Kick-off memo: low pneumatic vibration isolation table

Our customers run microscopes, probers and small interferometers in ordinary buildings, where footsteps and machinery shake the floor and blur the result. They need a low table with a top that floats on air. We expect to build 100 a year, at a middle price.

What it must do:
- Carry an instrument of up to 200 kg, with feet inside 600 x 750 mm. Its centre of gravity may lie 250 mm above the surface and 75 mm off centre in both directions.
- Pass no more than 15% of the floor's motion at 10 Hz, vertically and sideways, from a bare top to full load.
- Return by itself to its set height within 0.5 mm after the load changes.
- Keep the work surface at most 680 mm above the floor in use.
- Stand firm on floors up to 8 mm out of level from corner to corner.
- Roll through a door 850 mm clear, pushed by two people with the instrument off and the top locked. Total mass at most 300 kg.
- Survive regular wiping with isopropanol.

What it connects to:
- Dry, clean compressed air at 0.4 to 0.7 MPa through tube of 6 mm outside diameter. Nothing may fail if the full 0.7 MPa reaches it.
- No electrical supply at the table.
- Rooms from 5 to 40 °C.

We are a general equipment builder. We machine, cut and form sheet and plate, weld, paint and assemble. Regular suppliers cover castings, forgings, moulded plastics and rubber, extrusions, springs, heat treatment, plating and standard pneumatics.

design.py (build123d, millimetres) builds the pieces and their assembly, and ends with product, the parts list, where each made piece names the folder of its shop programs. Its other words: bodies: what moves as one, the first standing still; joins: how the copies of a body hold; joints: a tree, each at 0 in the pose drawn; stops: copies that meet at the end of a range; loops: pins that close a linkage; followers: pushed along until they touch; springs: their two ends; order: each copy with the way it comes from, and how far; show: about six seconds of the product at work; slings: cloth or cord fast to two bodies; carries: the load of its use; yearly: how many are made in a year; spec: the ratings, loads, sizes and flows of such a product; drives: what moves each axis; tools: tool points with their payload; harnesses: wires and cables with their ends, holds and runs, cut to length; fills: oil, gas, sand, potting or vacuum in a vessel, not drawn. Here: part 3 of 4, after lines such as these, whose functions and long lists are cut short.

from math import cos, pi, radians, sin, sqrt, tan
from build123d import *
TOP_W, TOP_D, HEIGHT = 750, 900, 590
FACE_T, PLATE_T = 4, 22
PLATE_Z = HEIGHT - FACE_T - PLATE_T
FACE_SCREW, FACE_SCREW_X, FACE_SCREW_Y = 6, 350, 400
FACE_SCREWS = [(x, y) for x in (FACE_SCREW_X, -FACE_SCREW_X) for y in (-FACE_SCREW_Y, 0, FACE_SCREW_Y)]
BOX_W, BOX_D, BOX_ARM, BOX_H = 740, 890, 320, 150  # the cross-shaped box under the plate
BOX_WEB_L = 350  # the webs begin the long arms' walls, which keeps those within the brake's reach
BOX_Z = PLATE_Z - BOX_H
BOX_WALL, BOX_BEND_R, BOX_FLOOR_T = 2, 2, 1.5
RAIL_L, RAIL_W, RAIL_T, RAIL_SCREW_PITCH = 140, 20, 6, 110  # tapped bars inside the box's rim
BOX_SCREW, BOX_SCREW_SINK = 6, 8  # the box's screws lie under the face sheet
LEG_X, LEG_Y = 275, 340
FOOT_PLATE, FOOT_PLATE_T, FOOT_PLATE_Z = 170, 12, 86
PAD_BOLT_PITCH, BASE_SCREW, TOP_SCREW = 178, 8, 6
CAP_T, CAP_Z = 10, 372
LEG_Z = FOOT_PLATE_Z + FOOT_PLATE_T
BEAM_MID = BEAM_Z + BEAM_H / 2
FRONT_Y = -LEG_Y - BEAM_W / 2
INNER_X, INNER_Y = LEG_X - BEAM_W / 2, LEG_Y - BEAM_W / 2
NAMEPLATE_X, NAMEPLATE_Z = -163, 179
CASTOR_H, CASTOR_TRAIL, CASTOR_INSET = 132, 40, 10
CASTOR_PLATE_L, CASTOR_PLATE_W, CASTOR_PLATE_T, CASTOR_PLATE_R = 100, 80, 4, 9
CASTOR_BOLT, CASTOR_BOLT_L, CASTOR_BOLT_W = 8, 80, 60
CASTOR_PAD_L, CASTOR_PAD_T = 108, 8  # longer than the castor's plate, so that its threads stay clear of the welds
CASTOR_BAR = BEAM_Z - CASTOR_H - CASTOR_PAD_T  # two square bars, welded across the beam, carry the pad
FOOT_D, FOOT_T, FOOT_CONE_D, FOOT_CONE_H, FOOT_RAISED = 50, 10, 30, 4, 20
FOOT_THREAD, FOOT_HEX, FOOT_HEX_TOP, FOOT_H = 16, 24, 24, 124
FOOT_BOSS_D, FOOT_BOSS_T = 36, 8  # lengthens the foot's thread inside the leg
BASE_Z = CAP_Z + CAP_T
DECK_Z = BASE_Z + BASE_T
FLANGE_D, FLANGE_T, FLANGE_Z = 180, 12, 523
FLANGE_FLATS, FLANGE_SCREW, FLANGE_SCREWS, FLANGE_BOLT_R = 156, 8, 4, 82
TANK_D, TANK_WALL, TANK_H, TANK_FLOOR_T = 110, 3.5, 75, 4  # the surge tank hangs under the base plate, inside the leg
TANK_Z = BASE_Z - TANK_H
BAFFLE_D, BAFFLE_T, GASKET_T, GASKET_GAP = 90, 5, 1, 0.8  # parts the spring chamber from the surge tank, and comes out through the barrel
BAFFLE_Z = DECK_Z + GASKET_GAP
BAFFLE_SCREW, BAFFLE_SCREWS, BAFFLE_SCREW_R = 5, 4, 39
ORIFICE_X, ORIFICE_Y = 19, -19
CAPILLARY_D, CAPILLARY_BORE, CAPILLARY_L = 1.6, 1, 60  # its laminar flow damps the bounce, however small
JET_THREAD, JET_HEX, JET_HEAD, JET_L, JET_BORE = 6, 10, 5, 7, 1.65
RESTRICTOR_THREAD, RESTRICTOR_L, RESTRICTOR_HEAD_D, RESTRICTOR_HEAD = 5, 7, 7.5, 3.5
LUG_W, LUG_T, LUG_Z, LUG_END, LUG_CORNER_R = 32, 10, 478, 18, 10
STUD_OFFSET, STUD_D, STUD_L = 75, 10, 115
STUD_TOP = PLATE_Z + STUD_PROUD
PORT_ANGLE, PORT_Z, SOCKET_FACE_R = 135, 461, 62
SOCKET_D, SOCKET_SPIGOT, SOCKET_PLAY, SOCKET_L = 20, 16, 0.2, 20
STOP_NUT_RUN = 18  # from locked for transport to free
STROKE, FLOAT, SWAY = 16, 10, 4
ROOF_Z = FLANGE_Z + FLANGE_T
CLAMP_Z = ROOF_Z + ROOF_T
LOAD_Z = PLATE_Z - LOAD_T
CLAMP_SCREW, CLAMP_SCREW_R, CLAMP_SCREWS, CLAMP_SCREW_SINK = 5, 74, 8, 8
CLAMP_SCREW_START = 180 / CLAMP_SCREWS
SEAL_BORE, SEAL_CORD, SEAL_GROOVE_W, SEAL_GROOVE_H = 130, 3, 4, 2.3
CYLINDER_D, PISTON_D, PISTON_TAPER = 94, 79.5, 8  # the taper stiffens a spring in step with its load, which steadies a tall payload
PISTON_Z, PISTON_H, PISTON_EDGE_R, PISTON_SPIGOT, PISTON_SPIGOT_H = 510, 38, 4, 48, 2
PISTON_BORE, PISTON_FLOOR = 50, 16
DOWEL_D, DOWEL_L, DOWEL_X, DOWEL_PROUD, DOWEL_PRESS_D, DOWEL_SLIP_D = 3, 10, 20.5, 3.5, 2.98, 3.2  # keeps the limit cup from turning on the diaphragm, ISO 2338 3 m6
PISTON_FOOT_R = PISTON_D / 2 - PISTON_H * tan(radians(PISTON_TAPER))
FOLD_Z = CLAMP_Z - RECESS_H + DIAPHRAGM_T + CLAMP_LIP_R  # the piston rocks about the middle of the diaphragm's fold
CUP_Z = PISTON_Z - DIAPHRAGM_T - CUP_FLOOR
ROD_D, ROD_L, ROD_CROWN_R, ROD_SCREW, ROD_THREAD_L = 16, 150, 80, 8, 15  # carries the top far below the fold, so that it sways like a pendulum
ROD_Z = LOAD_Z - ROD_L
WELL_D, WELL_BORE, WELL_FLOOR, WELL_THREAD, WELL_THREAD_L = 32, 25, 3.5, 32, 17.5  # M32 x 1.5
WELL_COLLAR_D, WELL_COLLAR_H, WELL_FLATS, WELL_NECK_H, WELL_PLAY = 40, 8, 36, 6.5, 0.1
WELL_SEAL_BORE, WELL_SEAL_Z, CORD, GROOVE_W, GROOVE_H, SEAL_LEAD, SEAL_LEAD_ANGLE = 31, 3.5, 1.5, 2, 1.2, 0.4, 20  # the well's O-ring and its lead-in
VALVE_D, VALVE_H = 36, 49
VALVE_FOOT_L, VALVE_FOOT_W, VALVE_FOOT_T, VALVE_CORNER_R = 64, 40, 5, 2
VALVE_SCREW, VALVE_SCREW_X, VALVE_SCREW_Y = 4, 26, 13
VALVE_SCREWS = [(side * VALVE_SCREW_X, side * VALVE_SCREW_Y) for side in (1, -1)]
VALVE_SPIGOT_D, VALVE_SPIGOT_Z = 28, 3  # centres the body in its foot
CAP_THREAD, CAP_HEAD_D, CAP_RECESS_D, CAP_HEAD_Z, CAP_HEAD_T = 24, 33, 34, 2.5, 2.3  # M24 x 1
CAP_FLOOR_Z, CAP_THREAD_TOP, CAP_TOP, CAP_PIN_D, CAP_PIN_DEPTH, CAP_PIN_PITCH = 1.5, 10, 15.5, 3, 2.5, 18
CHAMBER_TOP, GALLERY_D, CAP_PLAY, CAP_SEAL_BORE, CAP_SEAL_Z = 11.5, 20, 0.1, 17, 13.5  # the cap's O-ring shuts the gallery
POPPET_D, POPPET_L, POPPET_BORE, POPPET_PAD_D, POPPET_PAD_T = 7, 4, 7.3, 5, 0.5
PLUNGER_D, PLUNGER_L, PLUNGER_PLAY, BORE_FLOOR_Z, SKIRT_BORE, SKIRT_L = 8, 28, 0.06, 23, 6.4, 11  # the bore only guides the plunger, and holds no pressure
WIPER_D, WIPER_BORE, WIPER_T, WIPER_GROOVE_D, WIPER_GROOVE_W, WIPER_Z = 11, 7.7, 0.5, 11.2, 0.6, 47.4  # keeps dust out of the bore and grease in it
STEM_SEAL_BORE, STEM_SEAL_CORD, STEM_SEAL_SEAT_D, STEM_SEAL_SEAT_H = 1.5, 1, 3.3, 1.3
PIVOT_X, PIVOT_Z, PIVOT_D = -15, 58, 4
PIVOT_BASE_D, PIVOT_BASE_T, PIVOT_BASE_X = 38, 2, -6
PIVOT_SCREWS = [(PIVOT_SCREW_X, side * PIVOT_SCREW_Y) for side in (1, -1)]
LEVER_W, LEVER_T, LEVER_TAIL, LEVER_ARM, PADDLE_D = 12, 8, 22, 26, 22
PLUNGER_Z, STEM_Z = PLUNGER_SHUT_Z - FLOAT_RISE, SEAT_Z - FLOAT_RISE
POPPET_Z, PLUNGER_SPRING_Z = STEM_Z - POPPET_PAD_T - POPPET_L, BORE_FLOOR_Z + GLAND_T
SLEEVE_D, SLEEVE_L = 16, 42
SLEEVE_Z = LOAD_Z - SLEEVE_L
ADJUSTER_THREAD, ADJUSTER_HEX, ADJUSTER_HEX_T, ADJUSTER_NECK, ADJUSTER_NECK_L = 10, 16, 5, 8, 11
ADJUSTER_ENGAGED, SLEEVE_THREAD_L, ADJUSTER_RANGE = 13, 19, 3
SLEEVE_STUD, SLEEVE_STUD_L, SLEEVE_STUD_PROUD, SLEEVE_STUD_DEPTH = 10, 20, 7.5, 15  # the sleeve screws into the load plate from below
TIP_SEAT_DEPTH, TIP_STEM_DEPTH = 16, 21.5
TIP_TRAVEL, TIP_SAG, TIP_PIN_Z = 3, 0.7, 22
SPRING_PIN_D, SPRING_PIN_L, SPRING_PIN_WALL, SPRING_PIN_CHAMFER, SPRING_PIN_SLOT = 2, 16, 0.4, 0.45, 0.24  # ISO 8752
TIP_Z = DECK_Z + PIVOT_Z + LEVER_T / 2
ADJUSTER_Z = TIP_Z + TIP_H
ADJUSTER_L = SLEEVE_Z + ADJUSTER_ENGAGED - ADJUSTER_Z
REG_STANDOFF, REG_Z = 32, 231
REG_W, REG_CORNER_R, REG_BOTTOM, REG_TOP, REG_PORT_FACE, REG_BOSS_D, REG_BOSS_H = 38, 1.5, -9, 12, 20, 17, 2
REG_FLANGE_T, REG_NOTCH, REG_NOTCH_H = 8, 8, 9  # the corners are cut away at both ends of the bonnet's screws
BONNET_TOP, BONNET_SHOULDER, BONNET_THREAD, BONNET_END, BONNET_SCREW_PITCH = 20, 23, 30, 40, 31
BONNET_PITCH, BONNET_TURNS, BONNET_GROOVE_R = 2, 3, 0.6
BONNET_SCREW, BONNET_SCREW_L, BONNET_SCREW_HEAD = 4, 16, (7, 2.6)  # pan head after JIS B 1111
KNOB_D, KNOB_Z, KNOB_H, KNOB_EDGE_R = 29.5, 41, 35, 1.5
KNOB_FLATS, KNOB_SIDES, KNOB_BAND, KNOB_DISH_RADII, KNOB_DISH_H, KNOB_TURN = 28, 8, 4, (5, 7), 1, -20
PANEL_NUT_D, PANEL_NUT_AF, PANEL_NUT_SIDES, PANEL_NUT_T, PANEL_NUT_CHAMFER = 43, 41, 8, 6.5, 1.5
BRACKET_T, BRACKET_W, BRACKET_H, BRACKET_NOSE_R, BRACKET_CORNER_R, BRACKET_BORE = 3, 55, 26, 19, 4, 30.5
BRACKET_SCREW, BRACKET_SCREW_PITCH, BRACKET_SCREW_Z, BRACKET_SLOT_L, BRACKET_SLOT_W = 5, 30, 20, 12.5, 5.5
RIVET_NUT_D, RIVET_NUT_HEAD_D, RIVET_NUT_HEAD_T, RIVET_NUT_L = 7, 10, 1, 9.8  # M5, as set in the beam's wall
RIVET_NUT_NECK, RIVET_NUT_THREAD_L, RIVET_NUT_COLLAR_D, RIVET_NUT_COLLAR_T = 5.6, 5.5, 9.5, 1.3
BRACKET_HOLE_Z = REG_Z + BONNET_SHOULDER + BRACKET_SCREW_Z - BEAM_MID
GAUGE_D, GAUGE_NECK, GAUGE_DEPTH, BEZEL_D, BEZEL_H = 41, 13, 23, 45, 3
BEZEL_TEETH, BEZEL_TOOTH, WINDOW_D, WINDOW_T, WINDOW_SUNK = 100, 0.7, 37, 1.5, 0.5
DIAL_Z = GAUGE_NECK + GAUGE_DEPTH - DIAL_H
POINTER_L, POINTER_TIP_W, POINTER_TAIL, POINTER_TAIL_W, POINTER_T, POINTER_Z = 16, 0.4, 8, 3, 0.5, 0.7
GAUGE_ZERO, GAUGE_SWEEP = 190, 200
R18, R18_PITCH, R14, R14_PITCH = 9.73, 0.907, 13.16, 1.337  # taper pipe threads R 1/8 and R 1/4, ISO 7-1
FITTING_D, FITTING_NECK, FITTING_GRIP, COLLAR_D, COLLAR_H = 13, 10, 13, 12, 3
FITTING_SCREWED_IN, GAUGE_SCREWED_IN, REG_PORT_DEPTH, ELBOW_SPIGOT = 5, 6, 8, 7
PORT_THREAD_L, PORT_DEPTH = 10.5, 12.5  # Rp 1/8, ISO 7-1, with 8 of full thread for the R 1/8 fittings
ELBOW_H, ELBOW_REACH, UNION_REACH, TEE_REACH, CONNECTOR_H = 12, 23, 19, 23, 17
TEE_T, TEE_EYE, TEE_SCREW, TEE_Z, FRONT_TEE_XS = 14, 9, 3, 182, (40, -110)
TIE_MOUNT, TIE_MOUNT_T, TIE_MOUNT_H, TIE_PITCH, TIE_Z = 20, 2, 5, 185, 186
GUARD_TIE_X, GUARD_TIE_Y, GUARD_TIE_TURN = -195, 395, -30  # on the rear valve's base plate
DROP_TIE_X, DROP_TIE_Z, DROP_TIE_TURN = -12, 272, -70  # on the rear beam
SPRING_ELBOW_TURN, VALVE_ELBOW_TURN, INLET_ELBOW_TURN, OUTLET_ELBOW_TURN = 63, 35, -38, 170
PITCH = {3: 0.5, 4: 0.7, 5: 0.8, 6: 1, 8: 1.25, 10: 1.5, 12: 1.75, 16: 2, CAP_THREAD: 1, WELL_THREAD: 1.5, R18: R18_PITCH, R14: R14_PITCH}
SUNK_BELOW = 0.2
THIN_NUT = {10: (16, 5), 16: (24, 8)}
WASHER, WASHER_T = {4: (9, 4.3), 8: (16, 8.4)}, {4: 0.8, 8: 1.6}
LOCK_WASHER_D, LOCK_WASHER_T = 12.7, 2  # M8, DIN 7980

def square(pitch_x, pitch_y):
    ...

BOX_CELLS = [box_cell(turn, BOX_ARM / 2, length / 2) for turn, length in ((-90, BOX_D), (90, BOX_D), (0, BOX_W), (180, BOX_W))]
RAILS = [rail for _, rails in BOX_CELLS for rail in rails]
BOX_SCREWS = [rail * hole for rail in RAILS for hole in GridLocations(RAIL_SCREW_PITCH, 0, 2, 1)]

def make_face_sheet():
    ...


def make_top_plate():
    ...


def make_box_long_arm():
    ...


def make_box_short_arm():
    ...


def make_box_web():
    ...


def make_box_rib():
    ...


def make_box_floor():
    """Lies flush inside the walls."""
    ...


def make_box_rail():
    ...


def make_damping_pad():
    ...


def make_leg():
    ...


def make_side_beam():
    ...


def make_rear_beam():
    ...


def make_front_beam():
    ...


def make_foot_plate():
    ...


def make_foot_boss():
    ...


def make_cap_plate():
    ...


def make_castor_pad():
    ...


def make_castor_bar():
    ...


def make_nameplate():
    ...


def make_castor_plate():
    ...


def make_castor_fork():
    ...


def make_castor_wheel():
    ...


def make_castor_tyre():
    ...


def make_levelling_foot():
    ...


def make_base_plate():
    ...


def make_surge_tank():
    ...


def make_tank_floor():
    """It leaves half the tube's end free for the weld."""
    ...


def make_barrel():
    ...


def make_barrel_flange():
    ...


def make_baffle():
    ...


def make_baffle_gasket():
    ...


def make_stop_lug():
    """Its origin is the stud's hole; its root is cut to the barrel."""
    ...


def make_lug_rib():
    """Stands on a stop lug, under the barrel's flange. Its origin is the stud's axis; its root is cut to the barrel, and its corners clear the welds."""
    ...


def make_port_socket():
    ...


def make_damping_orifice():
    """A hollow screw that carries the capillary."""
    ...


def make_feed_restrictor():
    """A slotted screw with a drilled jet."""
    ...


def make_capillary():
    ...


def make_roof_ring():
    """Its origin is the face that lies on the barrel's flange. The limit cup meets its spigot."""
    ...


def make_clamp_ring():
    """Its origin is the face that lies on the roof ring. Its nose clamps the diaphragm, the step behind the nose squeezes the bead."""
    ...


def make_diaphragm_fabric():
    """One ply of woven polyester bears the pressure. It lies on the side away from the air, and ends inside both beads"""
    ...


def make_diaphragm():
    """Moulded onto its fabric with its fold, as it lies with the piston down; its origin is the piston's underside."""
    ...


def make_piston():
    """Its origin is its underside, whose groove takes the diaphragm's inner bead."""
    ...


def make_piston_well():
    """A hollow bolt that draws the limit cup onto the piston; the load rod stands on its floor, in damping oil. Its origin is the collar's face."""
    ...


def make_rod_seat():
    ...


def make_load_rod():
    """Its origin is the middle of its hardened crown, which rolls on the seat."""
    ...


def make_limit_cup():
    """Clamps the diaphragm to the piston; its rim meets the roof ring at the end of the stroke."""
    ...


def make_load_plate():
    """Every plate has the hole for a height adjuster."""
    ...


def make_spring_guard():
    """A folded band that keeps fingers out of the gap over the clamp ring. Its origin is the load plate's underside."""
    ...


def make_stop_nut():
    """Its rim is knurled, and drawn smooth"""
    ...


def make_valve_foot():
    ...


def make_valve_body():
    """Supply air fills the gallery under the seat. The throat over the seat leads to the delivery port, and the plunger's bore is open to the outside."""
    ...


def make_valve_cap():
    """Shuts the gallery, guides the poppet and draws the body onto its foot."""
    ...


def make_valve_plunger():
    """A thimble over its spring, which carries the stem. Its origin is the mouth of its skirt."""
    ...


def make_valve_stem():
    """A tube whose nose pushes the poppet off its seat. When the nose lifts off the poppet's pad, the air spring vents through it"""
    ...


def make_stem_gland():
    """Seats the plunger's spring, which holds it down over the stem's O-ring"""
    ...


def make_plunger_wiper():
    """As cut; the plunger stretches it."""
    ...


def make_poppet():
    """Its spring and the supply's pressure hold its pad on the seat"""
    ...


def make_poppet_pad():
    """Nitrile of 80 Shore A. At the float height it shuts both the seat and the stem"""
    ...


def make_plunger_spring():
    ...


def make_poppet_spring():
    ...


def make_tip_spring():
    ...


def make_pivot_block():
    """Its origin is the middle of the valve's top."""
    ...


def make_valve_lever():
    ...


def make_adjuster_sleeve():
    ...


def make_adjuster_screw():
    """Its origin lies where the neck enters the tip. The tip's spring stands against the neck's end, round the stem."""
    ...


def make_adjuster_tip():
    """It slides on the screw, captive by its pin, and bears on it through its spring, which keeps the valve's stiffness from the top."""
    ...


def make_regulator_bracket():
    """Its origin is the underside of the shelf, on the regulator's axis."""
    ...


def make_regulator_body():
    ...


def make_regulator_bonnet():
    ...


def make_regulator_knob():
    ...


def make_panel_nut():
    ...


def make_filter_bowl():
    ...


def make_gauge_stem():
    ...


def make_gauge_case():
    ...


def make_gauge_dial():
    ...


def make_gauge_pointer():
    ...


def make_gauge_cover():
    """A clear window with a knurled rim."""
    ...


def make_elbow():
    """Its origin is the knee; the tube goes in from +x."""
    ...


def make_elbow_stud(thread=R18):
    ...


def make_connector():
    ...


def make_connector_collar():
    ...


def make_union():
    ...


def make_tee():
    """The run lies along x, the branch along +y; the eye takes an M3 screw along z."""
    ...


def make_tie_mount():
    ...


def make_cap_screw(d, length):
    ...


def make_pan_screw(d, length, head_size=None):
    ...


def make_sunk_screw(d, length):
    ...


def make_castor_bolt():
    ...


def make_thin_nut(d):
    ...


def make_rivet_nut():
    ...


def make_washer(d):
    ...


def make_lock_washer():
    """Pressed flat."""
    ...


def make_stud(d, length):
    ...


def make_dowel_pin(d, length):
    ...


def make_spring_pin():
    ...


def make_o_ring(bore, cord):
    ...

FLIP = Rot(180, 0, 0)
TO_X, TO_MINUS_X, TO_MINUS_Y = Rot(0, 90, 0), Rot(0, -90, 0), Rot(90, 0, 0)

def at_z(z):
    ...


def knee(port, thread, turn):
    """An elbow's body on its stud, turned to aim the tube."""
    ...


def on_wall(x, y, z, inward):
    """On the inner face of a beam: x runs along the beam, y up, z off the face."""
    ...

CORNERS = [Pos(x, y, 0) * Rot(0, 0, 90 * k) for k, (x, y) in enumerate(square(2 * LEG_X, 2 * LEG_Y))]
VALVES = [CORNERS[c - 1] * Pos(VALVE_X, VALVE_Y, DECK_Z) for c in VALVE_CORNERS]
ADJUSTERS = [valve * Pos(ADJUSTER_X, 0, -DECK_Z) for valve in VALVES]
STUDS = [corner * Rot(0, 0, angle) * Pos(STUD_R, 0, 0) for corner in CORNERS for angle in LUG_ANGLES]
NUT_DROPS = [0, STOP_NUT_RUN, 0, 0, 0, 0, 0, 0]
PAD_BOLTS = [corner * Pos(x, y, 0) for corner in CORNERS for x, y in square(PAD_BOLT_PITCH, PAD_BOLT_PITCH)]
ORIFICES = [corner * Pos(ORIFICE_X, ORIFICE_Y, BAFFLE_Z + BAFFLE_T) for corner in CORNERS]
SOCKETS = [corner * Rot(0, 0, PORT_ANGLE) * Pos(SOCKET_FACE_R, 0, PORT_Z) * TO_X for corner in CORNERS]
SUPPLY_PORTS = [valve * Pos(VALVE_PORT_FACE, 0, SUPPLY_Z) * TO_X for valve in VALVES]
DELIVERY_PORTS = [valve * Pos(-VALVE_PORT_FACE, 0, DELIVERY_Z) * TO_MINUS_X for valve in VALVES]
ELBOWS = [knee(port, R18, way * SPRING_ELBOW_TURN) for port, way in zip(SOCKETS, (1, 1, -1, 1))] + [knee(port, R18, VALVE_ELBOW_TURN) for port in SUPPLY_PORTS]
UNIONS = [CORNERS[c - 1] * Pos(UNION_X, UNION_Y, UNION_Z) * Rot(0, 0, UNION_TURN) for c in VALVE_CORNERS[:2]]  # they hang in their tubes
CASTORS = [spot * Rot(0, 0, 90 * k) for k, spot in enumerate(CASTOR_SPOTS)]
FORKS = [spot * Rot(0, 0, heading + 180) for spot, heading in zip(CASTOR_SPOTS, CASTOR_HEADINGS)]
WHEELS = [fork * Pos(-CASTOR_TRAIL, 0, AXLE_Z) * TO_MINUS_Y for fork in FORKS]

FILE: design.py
REGULATOR = Pos(0, FRONT_Y - REG_STANDOFF, REG_Z)
REG_PORTS = [REGULATOR * Pos(-REG_PORT_FACE, 0, 0) * TO_MINUS_X, REGULATOR * Pos(REG_PORT_FACE, 0, 0) * TO_X]
REG_ELBOWS = [knee(port, R14, turn) for port, turn in zip(REG_PORTS, (INLET_ELBOW_TURN, OUTLET_ELBOW_TURN))]
RIVET_NUTS = [Pos(side * BRACKET_SCREW_PITCH / 2, FRONT_Y, BEAM_MID + BRACKET_HOLE_Z) * TO_MINUS_Y for side in (-1, 1)]
GAUGE = REGULATOR * Pos(0, -REG_PORT_FACE, 0) * TO_MINUS_Y

TEES = [on_wall(x, -INNER_Y, TEE_Z, (0, 1, 0)) * at_z(TEE_T / 2) for x in FRONT_TEE_XS] + [on_wall(0, INNER_Y, TEE_Z, (0, -1, 0)) * at_z(TEE_T / 2)]
TIE_MOUNTS = [on_wall(-INNER_X, k * TIE_PITCH, TIE_Z, (1, 0, 0)) for k in (-1, 0, 1)]
TIE_MOUNTS += [Pos(GUARD_TIE_X, GUARD_TIE_Y, DECK_Z) * Rot(0, 0, GUARD_TIE_TURN),  # these two keep the rear valve's delivery off the floating top
               on_wall(DROP_TIE_X, INNER_Y, DROP_TIE_Z, (0, -1, 0)) * Rot(0, 0, DROP_TIE_TURN)]

if __name__ == "__main__":
    leg, foot_plate, cap_plate, side_beam, castor_pad = make_leg(), make_foot_plate(), make_cap_plate(), make_side_beam(), make_castor_pad()
    castor_plate, castor_fork, castor_wheel, castor_tyre = make_castor_plate(), make_castor_fork(), make_castor_wheel(), make_castor_tyre()
    castor_bar, castor_bolt, levelling_foot, foot_nut = make_castor_bar(), make_castor_bolt(), make_levelling_foot(), make_thin_nut(FOOT_THREAD)
    base_plate, barrel, barrel_flange, baffle, stop_lug = make_base_plate(), make_barrel(), make_barrel_flange(), make_baffle(), make_stop_lug()
    port_socket, damping_orifice, feed_restrictor, capillary = make_port_socket(), make_damping_orifice(), make_feed_restrictor(), make_capillary()
    roof_ring, clamp_ring, diaphragm, piston, limit_cup = make_roof_ring(), make_clamp_ring(), make_diaphragm(), make_piston(), make_limit_cup()
    surge_tank, tank_floor, baffle_gasket, diaphragm_fabric = make_surge_tank(), make_tank_floor(), make_baffle_gasket(), make_diaphragm_fabric()
    piston_well, rod_seat, load_rod, cup_dowel, load_plate = make_piston_well(), make_rod_seat(), make_load_rod(), make_dowel_pin(DOWEL_D, DOWEL_L), make_load_plate()
    stop_stud, stud_nut, stop_nut, flange_seal = make_stud(STUD_D, STUD_L), make_thin_nut(STUD_D), make_stop_nut(), make_o_ring(SEAL_BORE, SEAL_CORD)
    m3x8, m4x12, m5x12, m6x20, m8x22, m8x30 = (make_cap_screw(d, length) for d, length in ((3, 8), (4, 12), (5, 12), (6, 20), (8, 22), (8, 30)))
    base_washer, valve_washer, lock_washer, well_seal = make_washer(BASE_SCREW), make_washer(VALVE_SCREW), make_lock_washer(), make_o_ring(WELL_SEAL_BORE, CORD)
    rod_screw, sleeve_stud, tip_pin = make_sunk_screw(ROD_SCREW, 20), make_stud(SLEEVE_STUD, SLEEVE_STUD_L), make_spring_pin()
    face_screw, tee_screw = make_pan_screw(FACE_SCREW, 12), make_pan_screw(TEE_SCREW, 20)
    bracket_screw, bonnet_screw = make_pan_screw(BRACKET_SCREW, 14), make_pan_screw(BONNET_SCREW, BONNET_SCREW_L, BONNET_SCREW_HEAD)
    valve_foot, valve_body, valve_cap, valve_plunger = make_valve_foot(), make_valve_body(), make_valve_cap(), make_valve_plunger()
    valve_stem, stem_gland, plunger_wiper, poppet, poppet_pad = make_valve_stem(), make_stem_gland(), make_plunger_wiper(), make_poppet(), make_poppet_pad()
    cap_seal, stem_seal = make_o_ring(CAP_SEAL_BORE, CORD), make_o_ring(STEM_SEAL_BORE, STEM_SEAL_CORD)
    plunger_spring, poppet_spring, tip_spring = make_plunger_spring(), make_poppet_spring(), make_tip_spring()
    pivot_block, pivot_pin, valve_lever = make_pivot_block(), make_dowel_pin(PIVOT_D, LEVER_W), make_valve_lever()
    adjuster_sleeve, adjuster_screw, adjuster_tip, adjuster_nut = make_adjuster_sleeve(), make_adjuster_screw(), make_adjuster_tip(), make_thin_nut(ADJUSTER_THREAD)
    elbow, elbow_stud, regulator_stud, connector, connector_collar = make_elbow(), make_elbow_stud(), make_elbow_stud(R14), make_connector(), make_connector_collar()
    union, tee, tie_mount = make_union(), make_tee(), make_tie_mount()
    box_long_arm, box_short_arm, box_web, box_rib = make_box_long_arm(), make_box_short_arm(), make_box_web(), make_box_rib()
    box_rail, damping_pad, foot_boss, rivet_nut = make_box_rail(), make_damping_pad(), make_foot_boss(), make_rivet_nut()
    lug_rib, spring_guard = make_lug_rib(), make_spring_guard()

    assembly = Compound(children=[
        *[c * at_z(LEG_Z) * leg for c in CORNERS],  # Leg
        *[c * at_z(FOOT_PLATE_Z) * foot_plate for c in CORNERS],  # Foot plate
        *[c * at_z(LEG_Z) * foot_boss for c in CORNERS],  # Foot boss
        *[c * at_z(CAP_Z) * cap_plate for c in CORNERS],  # Cap plate
        Pos(0, -LEG_Y, BEAM_MID) * make_front_beam(),  # Front beam-1
        Pos(0, LEG_Y, BEAM_MID) * make_rear_beam(),  # Rear beam-1
        *[Pos(x, 0, BEAM_MID) * Rot(0, 0, 90) * side_beam for x in (LEG_X, -LEG_X)],  # Side beam
        *[c * castor_pad for c in CASTORS],  # Castor pad
        *[c * p * Pos(0, -CASTOR_INSET, CASTOR_PAD_T + CASTOR_BAR / 2) * castor_bar for c in CASTORS for p in GridLocations(CASTOR_PAD_L - CASTOR_BAR, 0, 2, 1)],  # Castor bar
        Pos(NAMEPLATE_X, FRONT_Y, NAMEPLATE_Z) * TO_MINUS_Y * make_nameplate(),  # Nameplate-1
        *[c * castor_plate for c in CASTORS],  # Castor plate
        *[f * castor_fork for f in FORKS],  # Castor fork
        *[w * castor_wheel for w in WHEELS],  # Castor wheel
        *[w * castor_tyre for w in WHEELS],  # Castor tyre
        *[c * Pos(x, y, -CASTOR_PLATE_T) * FLIP * castor_bolt for c in CASTORS for x, y in square(CASTOR_BOLT_L, CASTOR_BOLT_W)],  # Castor bolt
        *[c * at_z(FOOT_RAISED) * levelling_foot for c in CORNERS],  # Levelling foot
        *[c * at_z(FOOT_PLATE_Z) * FLIP * foot_nut for c in CORNERS],  # Foot lock nut

        *[c * at_z(BASE_Z) * base_plate for c in CORNERS],  # Base plate
        *[c * at_z(DECK_Z) * Rot(0, 0, PORT_ANGLE) * barrel for c in CORNERS],  # Barrel
        *[c * at_z(FLANGE_Z) * barrel_flange for c in CORNERS],  # Barrel flange
        *[c * at_z(TANK_Z) * surge_tank for c in CORNERS],  # Surge tank
        *[c * at_z(TANK_Z - TANK_FLOOR_T) * tank_floor for c in CORNERS],  # Tank floor
        *[c * at_z(DECK_Z) * baffle_gasket for c in CORNERS],  # Baffle gasket
        *[c * at_z(BAFFLE_Z) * baffle for c in CORNERS],  # Baffle
        *[c * at_z(BAFFLE_Z + BAFFLE_T) * p * m5x12 for c in CORNERS for p in PolarLocations(BAFFLE_SCREW_R, BAFFLE_SCREWS)],  # Baffle screw
        *[s * at_z(LUG_Z) * stop_lug for s in STUDS],  # Stop lug
        *[s * at_z(LUG_Z + LUG_T) * lug_rib for s in STUDS],  # Lug rib
        *[s * port_socket for s in SOCKETS],  # Port socket
        *[o * damping_orifice for o in ORIFICES],  # Damping orifice
        *[o * at_z(JET_HEAD - CAPILLARY_L) * capillary for o in ORIFICES],  # Capillary
        *[s * at_z(-PORT_DEPTH) * feed_restrictor for s in SOCKETS],  # Feed restrictor
        *[b * at_z(DECK_Z) * base_washer for b in PAD_BOLTS],  # Base washer
        *[b * at_z(DECK_Z + WASHER_T[BASE_SCREW]) * lock_washer for b in PAD_BOLTS],  # Base lock washer
        *[b * at_z(DECK_Z + WASHER_T[BASE_SCREW] + LOCK_WASHER_T) * m8x22 for b in PAD_BOLTS],  # Base screw
        *[c * at_z(ROOF_Z + SEAL_GROOVE_H / 2) * flange_seal for c in CORNERS],  # Flange O-ring
        *[c * at_z(ROOF_Z) * roof_ring for c in CORNERS],  # Roof ring
        *[c * at_z(CLAMP_Z) * clamp_ring for c in CORNERS],  # Clamp ring
        *[c * at_z(LOAD_Z - CLAMP_SCREW_SINK) * p * m5x12 for c in CORNERS for p in PolarLocations(CLAMP_SCREW_R, CLAMP_SCREWS, CLAMP_SCREW_START)],  # Clamp screw
        *[c * at_z(FLANGE_Z) * p * FLIP * m8x30 for c in CORNERS for p in PolarLocations(FLANGE_BOLT_R, FLANGE_SCREWS)],  # Flange screw
        *[c * at_z(PISTON_Z) * diaphragm for c in CORNERS],  # Diaphragm
        *[c * at_z(PISTON_Z) * diaphragm_fabric for c in CORNERS],  # Diaphragm fabric
        *[c * at_z(PISTON_Z) * piston for c in CORNERS],  # Piston
        *[c * Pos(DOWEL_X, 0, PISTON_Z - PISTON_SPIGOT_H - DOWEL_PROUD) * cup_dowel for c in CORNERS],  # Cup dowel
        *[c * at_z(CUP_Z) * limit_cup for c in CORNERS],  # Limit cup
        *[c * at_z(CUP_Z) * piston_well for c in CORNERS],  # Piston well
        *[c * at_z(CUP_Z + WELL_SEAL_Z) * well_seal for c in CORNERS],  # Well O-ring
        *[c * at_z(ROD_Z) * rod_seat for c in CORNERS],  # Rod seat
        *[c * at_z(ROD_Z) * load_rod for c in CORNERS],  # Load rod
        *[c * at_z(LOAD_Z) * load_plate for c in CORNERS],  # Load plate
        *[c * at_z(LOAD_Z) * spring_guard for c in CORNERS],  # Spring guard
        *[c * at_z(PLATE_Z - SUNK_BELOW) * rod_screw for c in CORNERS],  # Rod screw
        *[s * at_z(STUD_TOP) * stop_stud for s in STUDS],  # Stop stud
        *[s * at_z(PLATE_Z) * stud_nut for s in STUDS],  # Stud lock nut
        *[s * at_z(LUG_Z - drop) * stop_nut for s, drop in zip(STUDS, NUT_DROPS)],  # Stop nut

        at_z(PLATE_Z) * make_top_plate(),  # Top plate-1

        at_z(PLATE_Z + PLATE_T) * make_face_sheet(),  # Face sheet-1
        *[Pos(x, y, HEIGHT) * face_screw for x, y in FACE_SCREWS],  # Face screw
        *[Rot(0, 0, a) * Pos(BOX_WEB_L / 2, 0, BOX_Z) * box_long_arm for a in (-90, 90)],  # Box long arm
        *[Rot(0, 0, a) * Pos(BOX_ARM / 2, 0, BOX_Z) * box_short_arm for a in (0, 180)],  # Box short arm
        *[Rot(0, 0, a) * Pos(0, BOX_ARM / 2, BOX_Z + BOX_H / 2) * TO_MINUS_Y * box_web for a in (-90, 90)],  # Box web
        *[Rot(0, 0, a) * Pos(0, BOX_ARM / 2, BOX_Z + BOX_H / 2) * TO_MINUS_Y * box_rib for a in (180, 0)],  # Box rib
        at_z(BOX_Z) * make_box_floor(),  # Box floor-1
        *[r * at_z(PLATE_Z - RAIL_T / 2) * box_rail for r in RAILS],  # Box rail
        *[p * at_z(BOX_Z + BOX_FLOOR_T) * damping_pad for p in (Pos(), *(middle for middle, _ in BOX_CELLS))],  # Damping pad
        *[p * at_z(PLATE_Z + PLATE_T - BOX_SCREW_SINK) * m6x20 for p in BOX_SCREWS],  # Box screw
        *[b * at_z(LOAD_Z) * FLIP * m6x20 for b in PAD_BOLTS],  # Top screw

        *[v * valve_foot for v in VALVES],  # Valve foot
        *[v * valve_body for v in VALVES],  # Valve body
        *[v * valve_cap for v in VALVES],  # Valve cap
        *[v * at_z(CAP_SEAL_Z) * cap_seal for v in VALVES],  # Cap O-ring
        *[v * at_z(CAP_FLOOR_Z) * poppet_spring for v in VALVES],  # Poppet spring
        *[v * at_z(POPPET_Z) * poppet for v in VALVES],  # Poppet
        *[v * at_z(POPPET_Z + POPPET_L) * poppet_pad for v in VALVES],  # Poppet pad
        *[v * at_z(BORE_FLOOR_Z - STEM_SEAL_SEAT_H / 2) * stem_seal for v in VALVES],  # Stem O-ring
        *[v * at_z(BORE_FLOOR_Z) * stem_gland for v in VALVES],  # Stem gland
        *[v * at_z(PLUNGER_SPRING_Z) * plunger_spring for v in VALVES],  # Plunger spring
        *[v * at_z(WIPER_Z) * plunger_wiper for v in VALVES],  # Plunger wiper
        *[v * at_z(PLUNGER_Z) * valve_plunger for v in VALVES],  # Valve plunger
        *[v * at_z(STEM_Z) * valve_stem for v in VALVES],  # Valve stem
        *[v * at_z(VALVE_H) * pivot_block for v in VALVES],  # Pivot block
        *[v * Pos(x, y, VALVE_H + PIVOT_BASE_T) * m3x8 for v in VALVES for x, y in PIVOT_SCREWS],  # Pivot screw
        *[v * Pos(PIVOT_X, LEVER_W / 2, PIVOT_Z) * TO_MINUS_Y * pivot_pin for v in VALVES],  # Pivot pin
        *[v * Pos(PIVOT_X, 0, PIVOT_Z) * valve_lever for v in VALVES],  # Valve lever
        *[v * Pos(x, y, VALVE_FOOT_T) * valve_washer for v in VALVES for x, y in VALVE_SCREWS],  # Valve washer
        *[v * Pos(x, y, VALVE_FOOT_T + WASHER_T[VALVE_SCREW]) * m4x12 for v in VALVES for x, y in VALVE_SCREWS],  # Valve screw
        *[a * at_z(SLEEVE_Z) * adjuster_sleeve for a in ADJUSTERS],  # Adjuster sleeve
        *[a * at_z(LOAD_Z + SLEEVE_STUD_PROUD) * sleeve_stud for a in ADJUSTERS],  # Sleeve stud
        *[a * at_z(ADJUSTER_Z) * adjuster_screw for a in ADJUSTERS],  # Adjuster screw
        *[a * at_z(SLEEVE_Z) * FLIP * adjuster_nut for a in ADJUSTERS],  # Adjuster lock nut
        *[a * at_z(TIP_Z) * adjuster_tip for a in ADJUSTERS],  # Adjuster tip
        *[a * at_z(ADJUSTER_Z - TIP_SEAT_DEPTH) * tip_spring for a in ADJUSTERS],  # Tip spring
        *[a * Pos(0, -SPRING_PIN_L / 2, TIP_Z + TIP_PIN_Z) * TO_MINUS_Y * tip_pin for a in ADJUSTERS],  # Tip pin

        REGULATOR * at_z(BONNET_SHOULDER) * make_regulator_bracket(),  # Regulator bracket-1
        *[n * rivet_nut for n in RIVET_NUTS],  # Rivet nut
        *[n * at_z(RIVET_NUT_HEAD_T + BRACKET_T) * bracket_screw for n in RIVET_NUTS],  # Bracket screw
        REGULATOR * make_regulator_body(),  # Regulator body-1
        REGULATOR * make_regulator_bonnet(),  # Regulator bonnet-1
        *[REGULATOR * Pos(x, y, BONNET_TOP) * bonnet_screw for x, y in square(BONNET_SCREW_PITCH, BONNET_SCREW_PITCH)],  # Bonnet screw
        REGULATOR * at_z(KNOB_Z) * Rot(0, 0, KNOB_TURN) * make_regulator_knob(),  # Regulator knob-1
        REGULATOR * at_z(BONNET_SHOULDER + BRACKET_T) * make_panel_nut(),  # Panel nut-1
        REGULATOR * at_z(REG_BOTTOM) * make_filter_bowl(),  # Filter bowl-1
        GAUGE * make_gauge_stem(),  # Gauge stem-1
        GAUGE * make_gauge_case(),  # Gauge case-1
        GAUGE * at_z(DIAL_Z) * make_gauge_dial(),  # Gauge dial-1
        GAUGE * at_z(DIAL_Z + POINTER_Z) * Rot(0, 0, GAUGE_ZERO) * make_gauge_pointer(),  # Gauge pointer-1
        GAUGE * at_z(GAUGE_NECK + GAUGE_DEPTH + WINDOW_T - BEZEL_H) * make_gauge_cover(),  # Gauge cover-1
        *[p * regulator_stud for p in REG_PORTS],  # Regulator elbow stud
        *[e * elbow for e in REG_ELBOWS],  # Regulator elbow
        *[p * elbow_stud for p in SOCKETS + SUPPLY_PORTS],  # Elbow stud
        *[e * elbow for e in ELBOWS],  # Elbow
        *[p * connector for p in DELIVERY_PORTS],  # Connector
        *[p * at_z(CONNECTOR_H + COLLAR_H) * connector_collar for p in DELIVERY_PORTS],  # Connector collar
        *[u * union for u in UNIONS],  # Union
        *[t * tee for t in TEES],  # Tee
        *[t * Pos(0, -TEE_EYE, TEE_T / 2) * tee_screw for t in TEES],  # Tee screw
        *[m * tie_mount for m in TIE_MOUNTS],  # Tie mount
    ])


# ---------------------------------------------------------------- product

FOUR, THREE = (1, 2, 3, 4), (1, 2, 3)
ABOVE, BELOW, FRONT = [0, 0, 1], [0, 0, -1], [0, -1, 0]
STEEL, STRONG_STEEL, ALLOY, BRASS, TURNED = "mild steel S235", "structural steel S355", "aluminium 6061-T6", "brass C360", "free-cutting steel 11SMnPb30"
BLACK, YELLOW_ZINC, WHITE = "#0d0f16 paint", "#d6cf94 zinc steel", "white plastic"
CASTOR = "swivel castor, top plate 100 x 80, 100 x 48 polyurethane, 200 kg"
REGULATOR_UNIT = "filter regulator Rc1/4, 0.05 to 0.85 MPa, 5 micron, locking knob, manual drain"
GAUGE_UNIT = "back-entry pressure gauge 42, 0 to 1 MPa, R1/8"
ELBOW_18, ELBOW_14 = "push-in elbow R1/8, 6 mm tube, 10 bar", "push-in elbow R1/4, 6 mm tube, 10 bar"
CONNECTOR_UNIT = "push-in pneumatic fitting R1/8, 6 mm tube, straight, 10 bar"
PAYLOAD_KG = 250
PAYLOAD_N = round(9.81 * PAYLOAD_KG)
SUPPLY_MPA, SET_MPA, SPRING_MPA = 0.7, 0.35, 0.25  # the highest supply, the regulator's setting, and the most that it leaves for the springs
SPRING_AREA = pi * ((CYLINDER_D / 2 + PISTON_FOOT_R + (FOLD_Z - PISTON_Z - FLOAT / 2) * tan(radians(PISTON_TAPER))) / 2) ** 2  # at the float height


def point(place, x=0, y=0, z=0):
    return [round(v, 3) for v in (place * Pos(x, y, z)).position]


def way(place, x=0, y=0, z=0):
    return [round(v, 5) for v in (place * Pos(x, y, z)).position - place.position]


def copies(name, unit, each):
    """The copies of a piece that belong to one unit, where every unit has the same number."""
    return [f"{name}-{(unit - 1) * each + k + 1}" for k in range(each)]


def thread(male, d, start, end, pitch=None):
    start, end = ([0, 0, p] if isinstance(p, (int, float)) else list(p) for p in (start, end))
    return {"male": male, "d": d, "pitch": pitch or PITCH[d], "from": start, "to": end}


def turns(mm, d):
    """Degrees that move a screw so far."""
    return 360 * mm / PITCH[d]


def one_by_one(names, source, travel):
    return [put(name, source, travel) for name in names]


def put(names, source=None, travel=0, **more):
    step = {"put": [names] if isinstance(names, str) else names, **more}
    return {**step, "from": source, "travel": travel} if source else step


MADE = {
    "Leg": (STEEL, BLACK), "Cap plate": (STEEL, BLACK), "Front beam": (STEEL, BLACK), "Rear beam": (STEEL, BLACK), "Side beam": (STEEL, BLACK),
    "Castor pad": (STEEL, BLACK), "Castor bar": (STEEL, BLACK), "Nameplate": ("aluminium 5052-H32", "aluminium"), "Regulator bracket": (STEEL, BLACK),
    "Top plate": (STEEL, BLACK), "Face sheet": ("stainless steel 430", "stainless steel"), "Box long arm": (STEEL, BLACK), "Box short arm": (STEEL, BLACK),
    "Box web": (STEEL, BLACK), "Box rib": (STEEL, BLACK), "Box floor": (STEEL, BLACK), "Box rail": (STEEL, BLACK),
    "Damping pad": ("rubber NBR", "black rubber"),
    "Foot plate": (STEEL, BLACK, thread(False, FOOT_THREAD, 0, FOOT_PLATE_T)), "Foot boss": (STEEL, BLACK, thread(False, FOOT_THREAD, 0, FOOT_BOSS_T)),
    "Base plate": (STEEL, BLACK), "Barrel": (STRONG_STEEL, BLACK), "Barrel flange": (STEEL, BLACK), "Stop lug": (STRONG_STEEL, BLACK), "Lug rib": (STRONG_STEEL, BLACK),
    "Surge tank": (STEEL, BLACK), "Tank floor": (STEEL, BLACK), "Baffle gasket": ("rubber NBR", "black rubber"),
    "Baffle": (ALLOY, "aluminium", thread(False, JET_THREAD, (ORIFICE_X, ORIFICE_Y, 0), (ORIFICE_X, ORIFICE_Y, BAFFLE_T))),
    "Port socket": (STEEL, BLACK, thread(False, R18, 0, -PORT_THREAD_L), thread(False, RESTRICTOR_THREAD, -PORT_DEPTH, -SOCKET_L)),
    "Damping orifice": (BRASS, "brass", thread(True, JET_THREAD, 0, -JET_L)),
    "Feed restrictor": (BRASS, "brass", thread(True, RESTRICTOR_THREAD, 0, -RESTRICTOR_L)),
    "Roof ring": (ALLOY, BLACK), "Clamp ring": (ALLOY, BLACK), "Diaphragm": ("rubber NBR", "black rubber"), "Diaphragm fabric": ("fabric", "black fabric"),
    "Piston": (ALLOY, "aluminium", thread(False, WELL_THREAD, -PISTON_SPIGOT_H, PISTON_FLOOR)), "Limit cup": (ALLOY, "aluminium"),
    "Piston well": (ALLOY, "aluminium", thread(True, WELL_THREAD, WELL_NECK_H, WELL_NECK_H + WELL_THREAD_L)),
    "Rod seat": ("bearing steel 100Cr6", "blackened steel"), "Load rod": ("steel C45", "blackened steel"),
    "Load plate": (STEEL, YELLOW_ZINC), "Spring guard": (STEEL, YELLOW_ZINC), "Stop nut": (TURNED, YELLOW_ZINC),
    "Valve foot": (ALLOY, "nickel"),
    "Valve body": (BRASS, "nickel", thread(False, CAP_THREAD, VALVE_SPIGOT_Z, CHAMBER_TOP)),
    "Valve cap": (BRASS, "brass", thread(True, CAP_THREAD, CAP_HEAD_Z, CAP_THREAD_TOP)),
    "Valve plunger": ("stainless steel 303", "stainless steel"), "Valve stem": ("stainless steel 316", "stainless steel"), "Stem gland": (BRASS, "brass"),
    "Poppet": (BRASS, "brass"), "Poppet pad": ("rubber NBR", "black rubber"), "Plunger wiper": ("rubber NBR", "black rubber"),
    **dict.fromkeys(("Plunger spring", "Poppet spring", "Tip spring"), ("stainless steel 304", "stainless steel")),
    "Pivot block": (STEEL, YELLOW_ZINC), "Valve lever": (STEEL, YELLOW_ZINC),
    "Adjuster sleeve": (TURNED, "nickel", thread(False, ADJUSTER_THREAD, 0, SLEEVE_THREAD_L), thread(False, SLEEVE_STUD, SLEEVE_L, SLEEVE_L - SLEEVE_STUD_DEPTH)),
    "Adjuster screw": (TURNED, "nickel", thread(True, ADJUSTER_THREAD, ADJUSTER_NECK_L + ADJUSTER_HEX_T, ADJUSTER_L)),
    "Adjuster tip": ("PA6 cast", WHITE),
}
STANDARD = {
    "Castor bolt": "ISO4017 M8x12", "Foot lock nut": "ISO4035 M16", "Base washer": "ISO7089 M8", "Base screw": "ISO4762 M8x22", "Stud lock nut": "ISO4035 M10",
    "Flange O-ring": "ORING 130x3", "Clamp screw": "ISO4762 M5x12", "Flange screw": "ISO4762 M8x30", "Baffle screw": "ISO4762 M5x12",
    "Rod screw": "ISO10642 M8x20", "Face screw": "ISO7045 M6x12", "Top screw": "ISO4762 M6x20", "Box screw": "ISO4762 M6x20",
    "Well O-ring": "ORING 31x1.5", "Cup dowel": "ISO2338 3x10", "Cap O-ring": "ORING 17x1.5", "Stem O-ring": "ORING 1.5x1", "Pivot screw": "ISO4762 M3x8", "Pivot pin": "ISO2338 4x12",
    "Valve screw": "ISO4762 M4x12", "Valve washer": "ISO7089 M4", "Adjuster lock nut": "ISO4035 M10", "Tee screw": "ISO7045 M3x20",
}
PLATED = {"Stop stud": "ROD M10x115", "Sleeve stud": "ROD M10x20", "Bracket screw": "ISO7045 M5x14"}  # the studs are of class 8.8
UNITS = {
    "Castor plate": (CASTOR, "zinc steel", "zinc steel", 330), "Castor fork": (CASTOR, "zinc steel", "zinc steel", 400),
    "Castor wheel": (CASTOR, "PA6", "#d9d5c8 plastic", 130), "Castor tyre": (CASTOR, "rubber PU", "#58553f rubber", 130),
    "Levelling foot": ("levelling foot M16 x 100, fixed steel base 50, 800 kg", "steel", "blackened steel", 390, thread(True, FOOT_THREAD, FOOT_HEX_TOP, FOOT_H)),
    "Base lock washer": ("spring lock washer M8, DIN 7980, square section, 8.1 x 12.7 x 2", "zinc steel", "zinc steel", 1),
    "Rivet nut": ("blind rivet nut M5, flat head, sheet 0.5-3, steel", "zinc steel", "zinc steel", 2, thread(False, BRACKET_SCREW, RIVET_NUT_THREAD_L - RIVET_NUT_L, -RIVET_NUT_L)),
    "Bonnet screw": ("pan head screw M4 x 16, JIS B 1111", "zinc steel", YELLOW_ZINC, 2, thread(True, BONNET_SCREW, 0, -BONNET_SCREW_L)),
    "Tip pin": ("slotted spring pin ISO 8752 2 x 16, heavy duty, 2.82 kN", "spring steel", "oiled spring steel", 0.236),
    "Capillary": ("stainless capillary tube 1.6 x 1.0 bore, cut to 60 and deburred", "stainless steel 316", "stainless steel", 0.6),
    "Regulator body": (REGULATOR_UNIT, "aluminium", "#c4c6c2 paint", 80,
                       *[thread(False, R14, (s * REG_PORT_FACE, 0, 0), (s * (REG_PORT_FACE - REG_PORT_DEPTH), 0, 0)) for s in (-1, 1)],
                       thread(False, R18, (0, -REG_PORT_FACE, 0), (0, REG_PORT_DEPTH - REG_PORT_FACE, 0)),
                       *[thread(False, BONNET_SCREW, (x, y, REG_TOP), (x, y, REG_TOP - REG_FLANGE_T)) for x, y in square(BONNET_SCREW_PITCH, BONNET_SCREW_PITCH)]),
    "Regulator bonnet": (REGULATOR_UNIT, "acetal (POM)", "black plastic", 45, thread(True, BONNET_THREAD, BONNET_SHOULDER, BONNET_END, BONNET_PITCH)),
    "Regulator knob": (REGULATOR_UNIT, "acetal (POM)", "black plastic", 12), "Filter bowl": (REGULATOR_UNIT, "PC", "#a9aeb0 plastic", 28),
    "Panel nut": ("regulator panel nut M30x2", "acetal (POM)", "#2c2d31 plastic", 5, thread(False, BONNET_THREAD, 0, PANEL_NUT_T, BONNET_PITCH)),
    "Gauge stem": (GAUGE_UNIT, "brass", "brass", 17, thread(True, R18, 4, -GAUGE_SCREWED_IN)), "Gauge case": (GAUGE_UNIT, STEEL, "#232427 paint", 47),
    "Gauge dial": (GAUGE_UNIT, "aluminium", "white paint", 2), "Gauge pointer": (GAUGE_UNIT, "aluminium", "black paint", 0.15), "Gauge cover": (GAUGE_UNIT, "PC", "clear", 3),
    "Regulator elbow stud": (ELBOW_14, "brass", "brass", 15, thread(True, R14, 4, -FITTING_SCREWED_IN)), "Regulator elbow": (ELBOW_14, "pbt", WHITE, 4),
    "Elbow stud": (ELBOW_18, "brass", "brass", 7, thread(True, R18, 2, -FITTING_SCREWED_IN)), "Elbow": (ELBOW_18, "pbt", WHITE, 4),
    "Connector": (CONNECTOR_UNIT, "brass", "brass", 13, thread(True, R18, 2, -FITTING_SCREWED_IN)), "Connector collar": (CONNECTOR_UNIT, "pom", WHITE, 0.3),
    "Union": ("push-in straight union, 6 mm tube, 10 bar", "pbt", WHITE, 4), "Tee": ("push-in union tee, 6 mm tube, 10 bar", "pbt", WHITE, 8),
    "Tie mount": ("adhesive cable tie mount 20 x 20", "PA6", WHITE, 1),
}
PIECES = {
    **{name: {"folder": name.lower().replace(" ", "_"), "material": material, "finish": finish, **({"threads": threads} if threads else {})}
       for name, (material, finish, *threads) in MADE.items()},
    **{name: {"bought": size, "finish": "black rubber" if size.startswith("ORING") else "stainless steel"} for name, size in STANDARD.items()},
    **{name: {"bought": size, "finish": YELLOW_ZINC} for name, size in PLATED.items()},
    **{name: {"bought": unit, "material": material, "finish": finish, "grams": grams, **({"threads": threads} if threads else {})}
       for name, (unit, material, finish, grams, *threads) in UNITS.items()},
}
PIECES["Rivet nut"]["set"] = True

BOX_WEBS, BOX_RIBS, LONG_ARMS, SHORT_ARMS = (copies(name, 1, 2) for name in ("Box web", "Box rib", "Box long arm", "Box short arm"))
BOX_RAILS, DAMPING_PADS = copies("Box rail", 1, len(RAILS)), copies("Damping pad", 1, len(BOX_CELLS) + 1)
PLIES = ("Diaphragm", "Diaphragm fabric")
BODIES = {
    "frame": ["Leg-1"],
    "diaphragms": [f"{ply}-{c}" for c in FOUR[1:] for ply in PLIES],
    "sway link": [f"{ply}-1" for ply in PLIES],
    **{f"piston {c}": [f"{name}-{c}" for name in ("Piston", "Cup dowel", "Limit cup", "Piston well", "Well O-ring", "Rod seat")] for c in FOUR},
    "top": ["Top plate-1", "Face sheet-1", "Box floor-1", *copies("Face screw", 1, 6), *LONG_ARMS, *SHORT_ARMS, *BOX_WEBS, *BOX_RIBS,
            *copies("Top screw", 1, 16), *copies("Load plate", 1, 4), *copies("Spring guard", 1, 4), *copies("Rod screw", 1, 4), *copies("Stop stud", 1, 8), *copies("Stud lock nut", 1, 8),
            *BOX_RAILS, *DAMPING_PADS, *copies("Box screw", 1, len(BOX_SCREWS)), *copies("Adjuster sleeve", 1, 3), *copies("Sleeve stud", 1, 3),
            *copies("Load rod", 1, 4)],
    **{f"stop nut {k}": [f"Stop nut-{k}"] for k in range(1, 9)},
    **{f"lever {v}": [f"Valve lever-{v}"] for v in THREE},
    **{f"plunger {v}": [f"Valve plunger-{v}", f"Valve stem-{v}"] for v in THREE},
    **{f"poppet {v}": [f"Poppet-{v}", f"Poppet pad-{v}"] for v in THREE},
    **{f"adjuster {v}": [f"Adjuster screw-{v}", f"Tip spring-{v}"] for v in THREE},
    **{f"tip {v}": [f"Adjuster tip-{v}", f"Tip pin-{v}"] for v in THREE},
    **{f"adjuster nut {v}": [f"Adjuster lock nut-{v}"] for v in THREE},
    **{f"fork {c}": [f"Castor fork-{c}"] for c in FOUR},
    **{f"wheel {c}": [f"Castor wheel-{c}", f"Castor tyre-{c}"] for c in FOUR},
    **{f"foot {c}": [f"Levelling foot-{c}"] for c in FOUR},
    **{f"foot nut {c}": [f"Foot lock nut-{c}"] for c in FOUR},
    "knob": ["Regulator knob-1"],
    "pointer": ["Gauge pointer-1"],
}

BEAMS = ("Front beam-1", "Side beam-1", "Rear beam-1", "Side beam-2")
JOINS = [  # the welds are MIG fillets; those of the spring housings are airtight, those outside the box are ground flush
    *[[f"Barrel-{c}", other, "weld"] for c in FOUR for other in (f"Base plate-{c}", f"Barrel flange-{c}", f"Port socket-{c}", *copies("Stop lug", c, 2))],
    *[[f"Surge tank-{c}", other, "weld"] for c in FOUR for other in (f"Base plate-{c}", f"Tank floor-{c}")],
    *[[rib, other, "weld"] for c in FOUR for rib, lug in zip(copies("Lug rib", c, 2), copies("Stop lug", c, 2)) for other in (lug, f"Barrel-{c}", f"Barrel flange-{c}")],
    *[[f"Spring guard-{c}", f"Load plate-{c}", "weld"] for c in FOUR],
    *[[f"Foot boss-{c}", f"Foot plate-{c}", "weld"] for c in FOUR],
    *[[f"Leg-{c}", other, "weld"] for c in FOUR for other in (f"Foot plate-{c}", f"Cap plate-{c}", BEAMS[c - 1], BEAMS[c % 4])],
    *[[bar, other, "weld"] for c in FOUR for bar in copies("Castor bar", c, 2) for other in (f"Castor pad-{c}", BEAMS[c - 1])],
    *[[wall, "Box floor-1", "weld"] for wall in LONG_ARMS + SHORT_ARMS + BOX_WEBS + BOX_RIBS],
    *[[web, other, "weld"] for web, arm in zip(BOX_WEBS, SHORT_ARMS) for other in (arm, *LONG_ARMS, *BOX_RIBS)],
    *[[rail, wall, "weld"] for c, arm, root in zip(FOUR, LONG_ARMS + SHORT_ARMS, BOX_RIBS + BOX_WEBS) for rail, wall in zip(copies("Box rail", c, 4), (arm, arm, arm, root))],
    *[[pad, "Box floor-1", "glue"] for pad in DAMPING_PADS],
    *[[f"Diaphragm-{c}", f"Diaphragm fabric-{c}", "overmould"] for c in FOUR],
    *[[f"Rod seat-{c}", f"Piston well-{c}", "glue"] for c in FOUR],
    *[[f"Pivot pin-{v}", f"Pivot block-{v}", "press"] for v in THREE],
    *[[f"Cup dowel-{c}", f"Piston-{c}", "press"] for c in FOUR],
    *[[f"Tip pin-{v}", f"Adjuster tip-{v}", "press"] for v in THREE],
    *[[f"Valve stem-{v}", f"Valve plunger-{v}", "glue"] for v in THREE],  # in a jig that holds both in line; it pushes against the socket's floor
    *[[f"Poppet pad-{v}", f"Poppet-{v}", "glue"] for v in THREE],
    *[[f"Capillary-{c}", f"Damping orifice-{c}", "glue"] for c in FOUR],
    *[[nut, "Front beam-1", "stake"] for nut in copies("Rivet nut", 1, 2)],
    # An elbow's body is captive on its stud, and swivels stiffly on an O-ring
    *[[f"Elbow stud-{k}", f"Elbow-{k}", "press"] for k in range(1, len(ELBOWS) + 1)],
    *[[f"Regulator elbow stud-{k}", f"Regulator elbow-{k}", "press"] for k in (1, 2)],
    ["Nameplate-1", "Front beam-1", "glue"],
    *[[f"Tie mount-{k}", under, "glue"] for k, under in enumerate(["Side beam-2"] * 3 + ["Base plate-3", "Rear beam-1"], 1)],
]

NUTS_FREE = {f"stop nut {k}": turns(STOP_NUT_RUN - drop, STUD_D) for k, drop in enumerate(NUT_DROPS, 1) if drop < STOP_NUT_RUN}
AFLOAT = {**NUTS_FREE, "lift": FLOAT}
FOOT_JACK = 12  # how far the feet raise the castors off the floor; feet and adjusters are listed over their working range, and can be screwed further
LOCK_NUT_RUN = SLEEVE_Z - THIN_NUT[ADJUSTER_THREAD][1] - ADJUSTER_Z - ADJUSTER_NECK_L - ADJUSTER_HEX_T  # down to the adjuster's collar
STOP_NUT_OFF = LUG_Z - STUD_TOP + STUD_L  # where a stop nut leaves its stud
TIP_RANGE = [-TIP_SAG, TIP_TRAVEL - TIP_SAG]
KNOB_TURNS, KNOB_MPA = 5, 0.85  # from shut to the regulator's highest setting


def screw_joint(name, on, place, d, low, high, **more):
    """A right-hand screw or nut that goes down by low to high millimetres."""
    return {"name": name, "type": "screw", "on": on, "moves": name, "at": point(place), "axis": BELOW, "pitch": PITCH[d], "range": [turns(low, d), turns(high, d)], **more}


JOINTS = [
    {"name": "lift", "type": "slide", "on": "frame", "moves": "diaphragms", "at": point(CORNERS[0], z=CLAMP_Z), "axis": ABOVE, "range": [0, STROKE], "after": NUTS_FREE},
    {"name": "sway x", "type": "slide", "on": "diaphragms", "moves": "sway link", "at": point(CORNERS[0], z=ROD_Z), "axis": [1, 0, 0], "range": [-SWAY, SWAY], "after": AFLOAT},
    {"name": "sway y", "type": "slide", "on": "sway link", "moves": "top", "at": point(CORNERS[0], z=ROD_Z), "axis": [0, 1, 0], "range": [-SWAY, SWAY], "after": AFLOAT},
    # Each piston rocks in the fold of its diaphragm.
    *[{"name": f"gimbal {c}", "type": "ball", "on": "diaphragms", "moves": f"piston {c}", "at": point(corner, z=FOLD_Z), "axis": ABOVE, "range": [-2, 2]} for c, corner in zip(FOUR, CORNERS)],
    *[screw_joint(f"stop nut {k}", "top", stud * at_z(LUG_Z), STUD_D, -drop, STOP_NUT_OFF - drop, comes_out=True) for k, (stud, drop) in enumerate(zip(STUDS, NUT_DROPS), 1)],
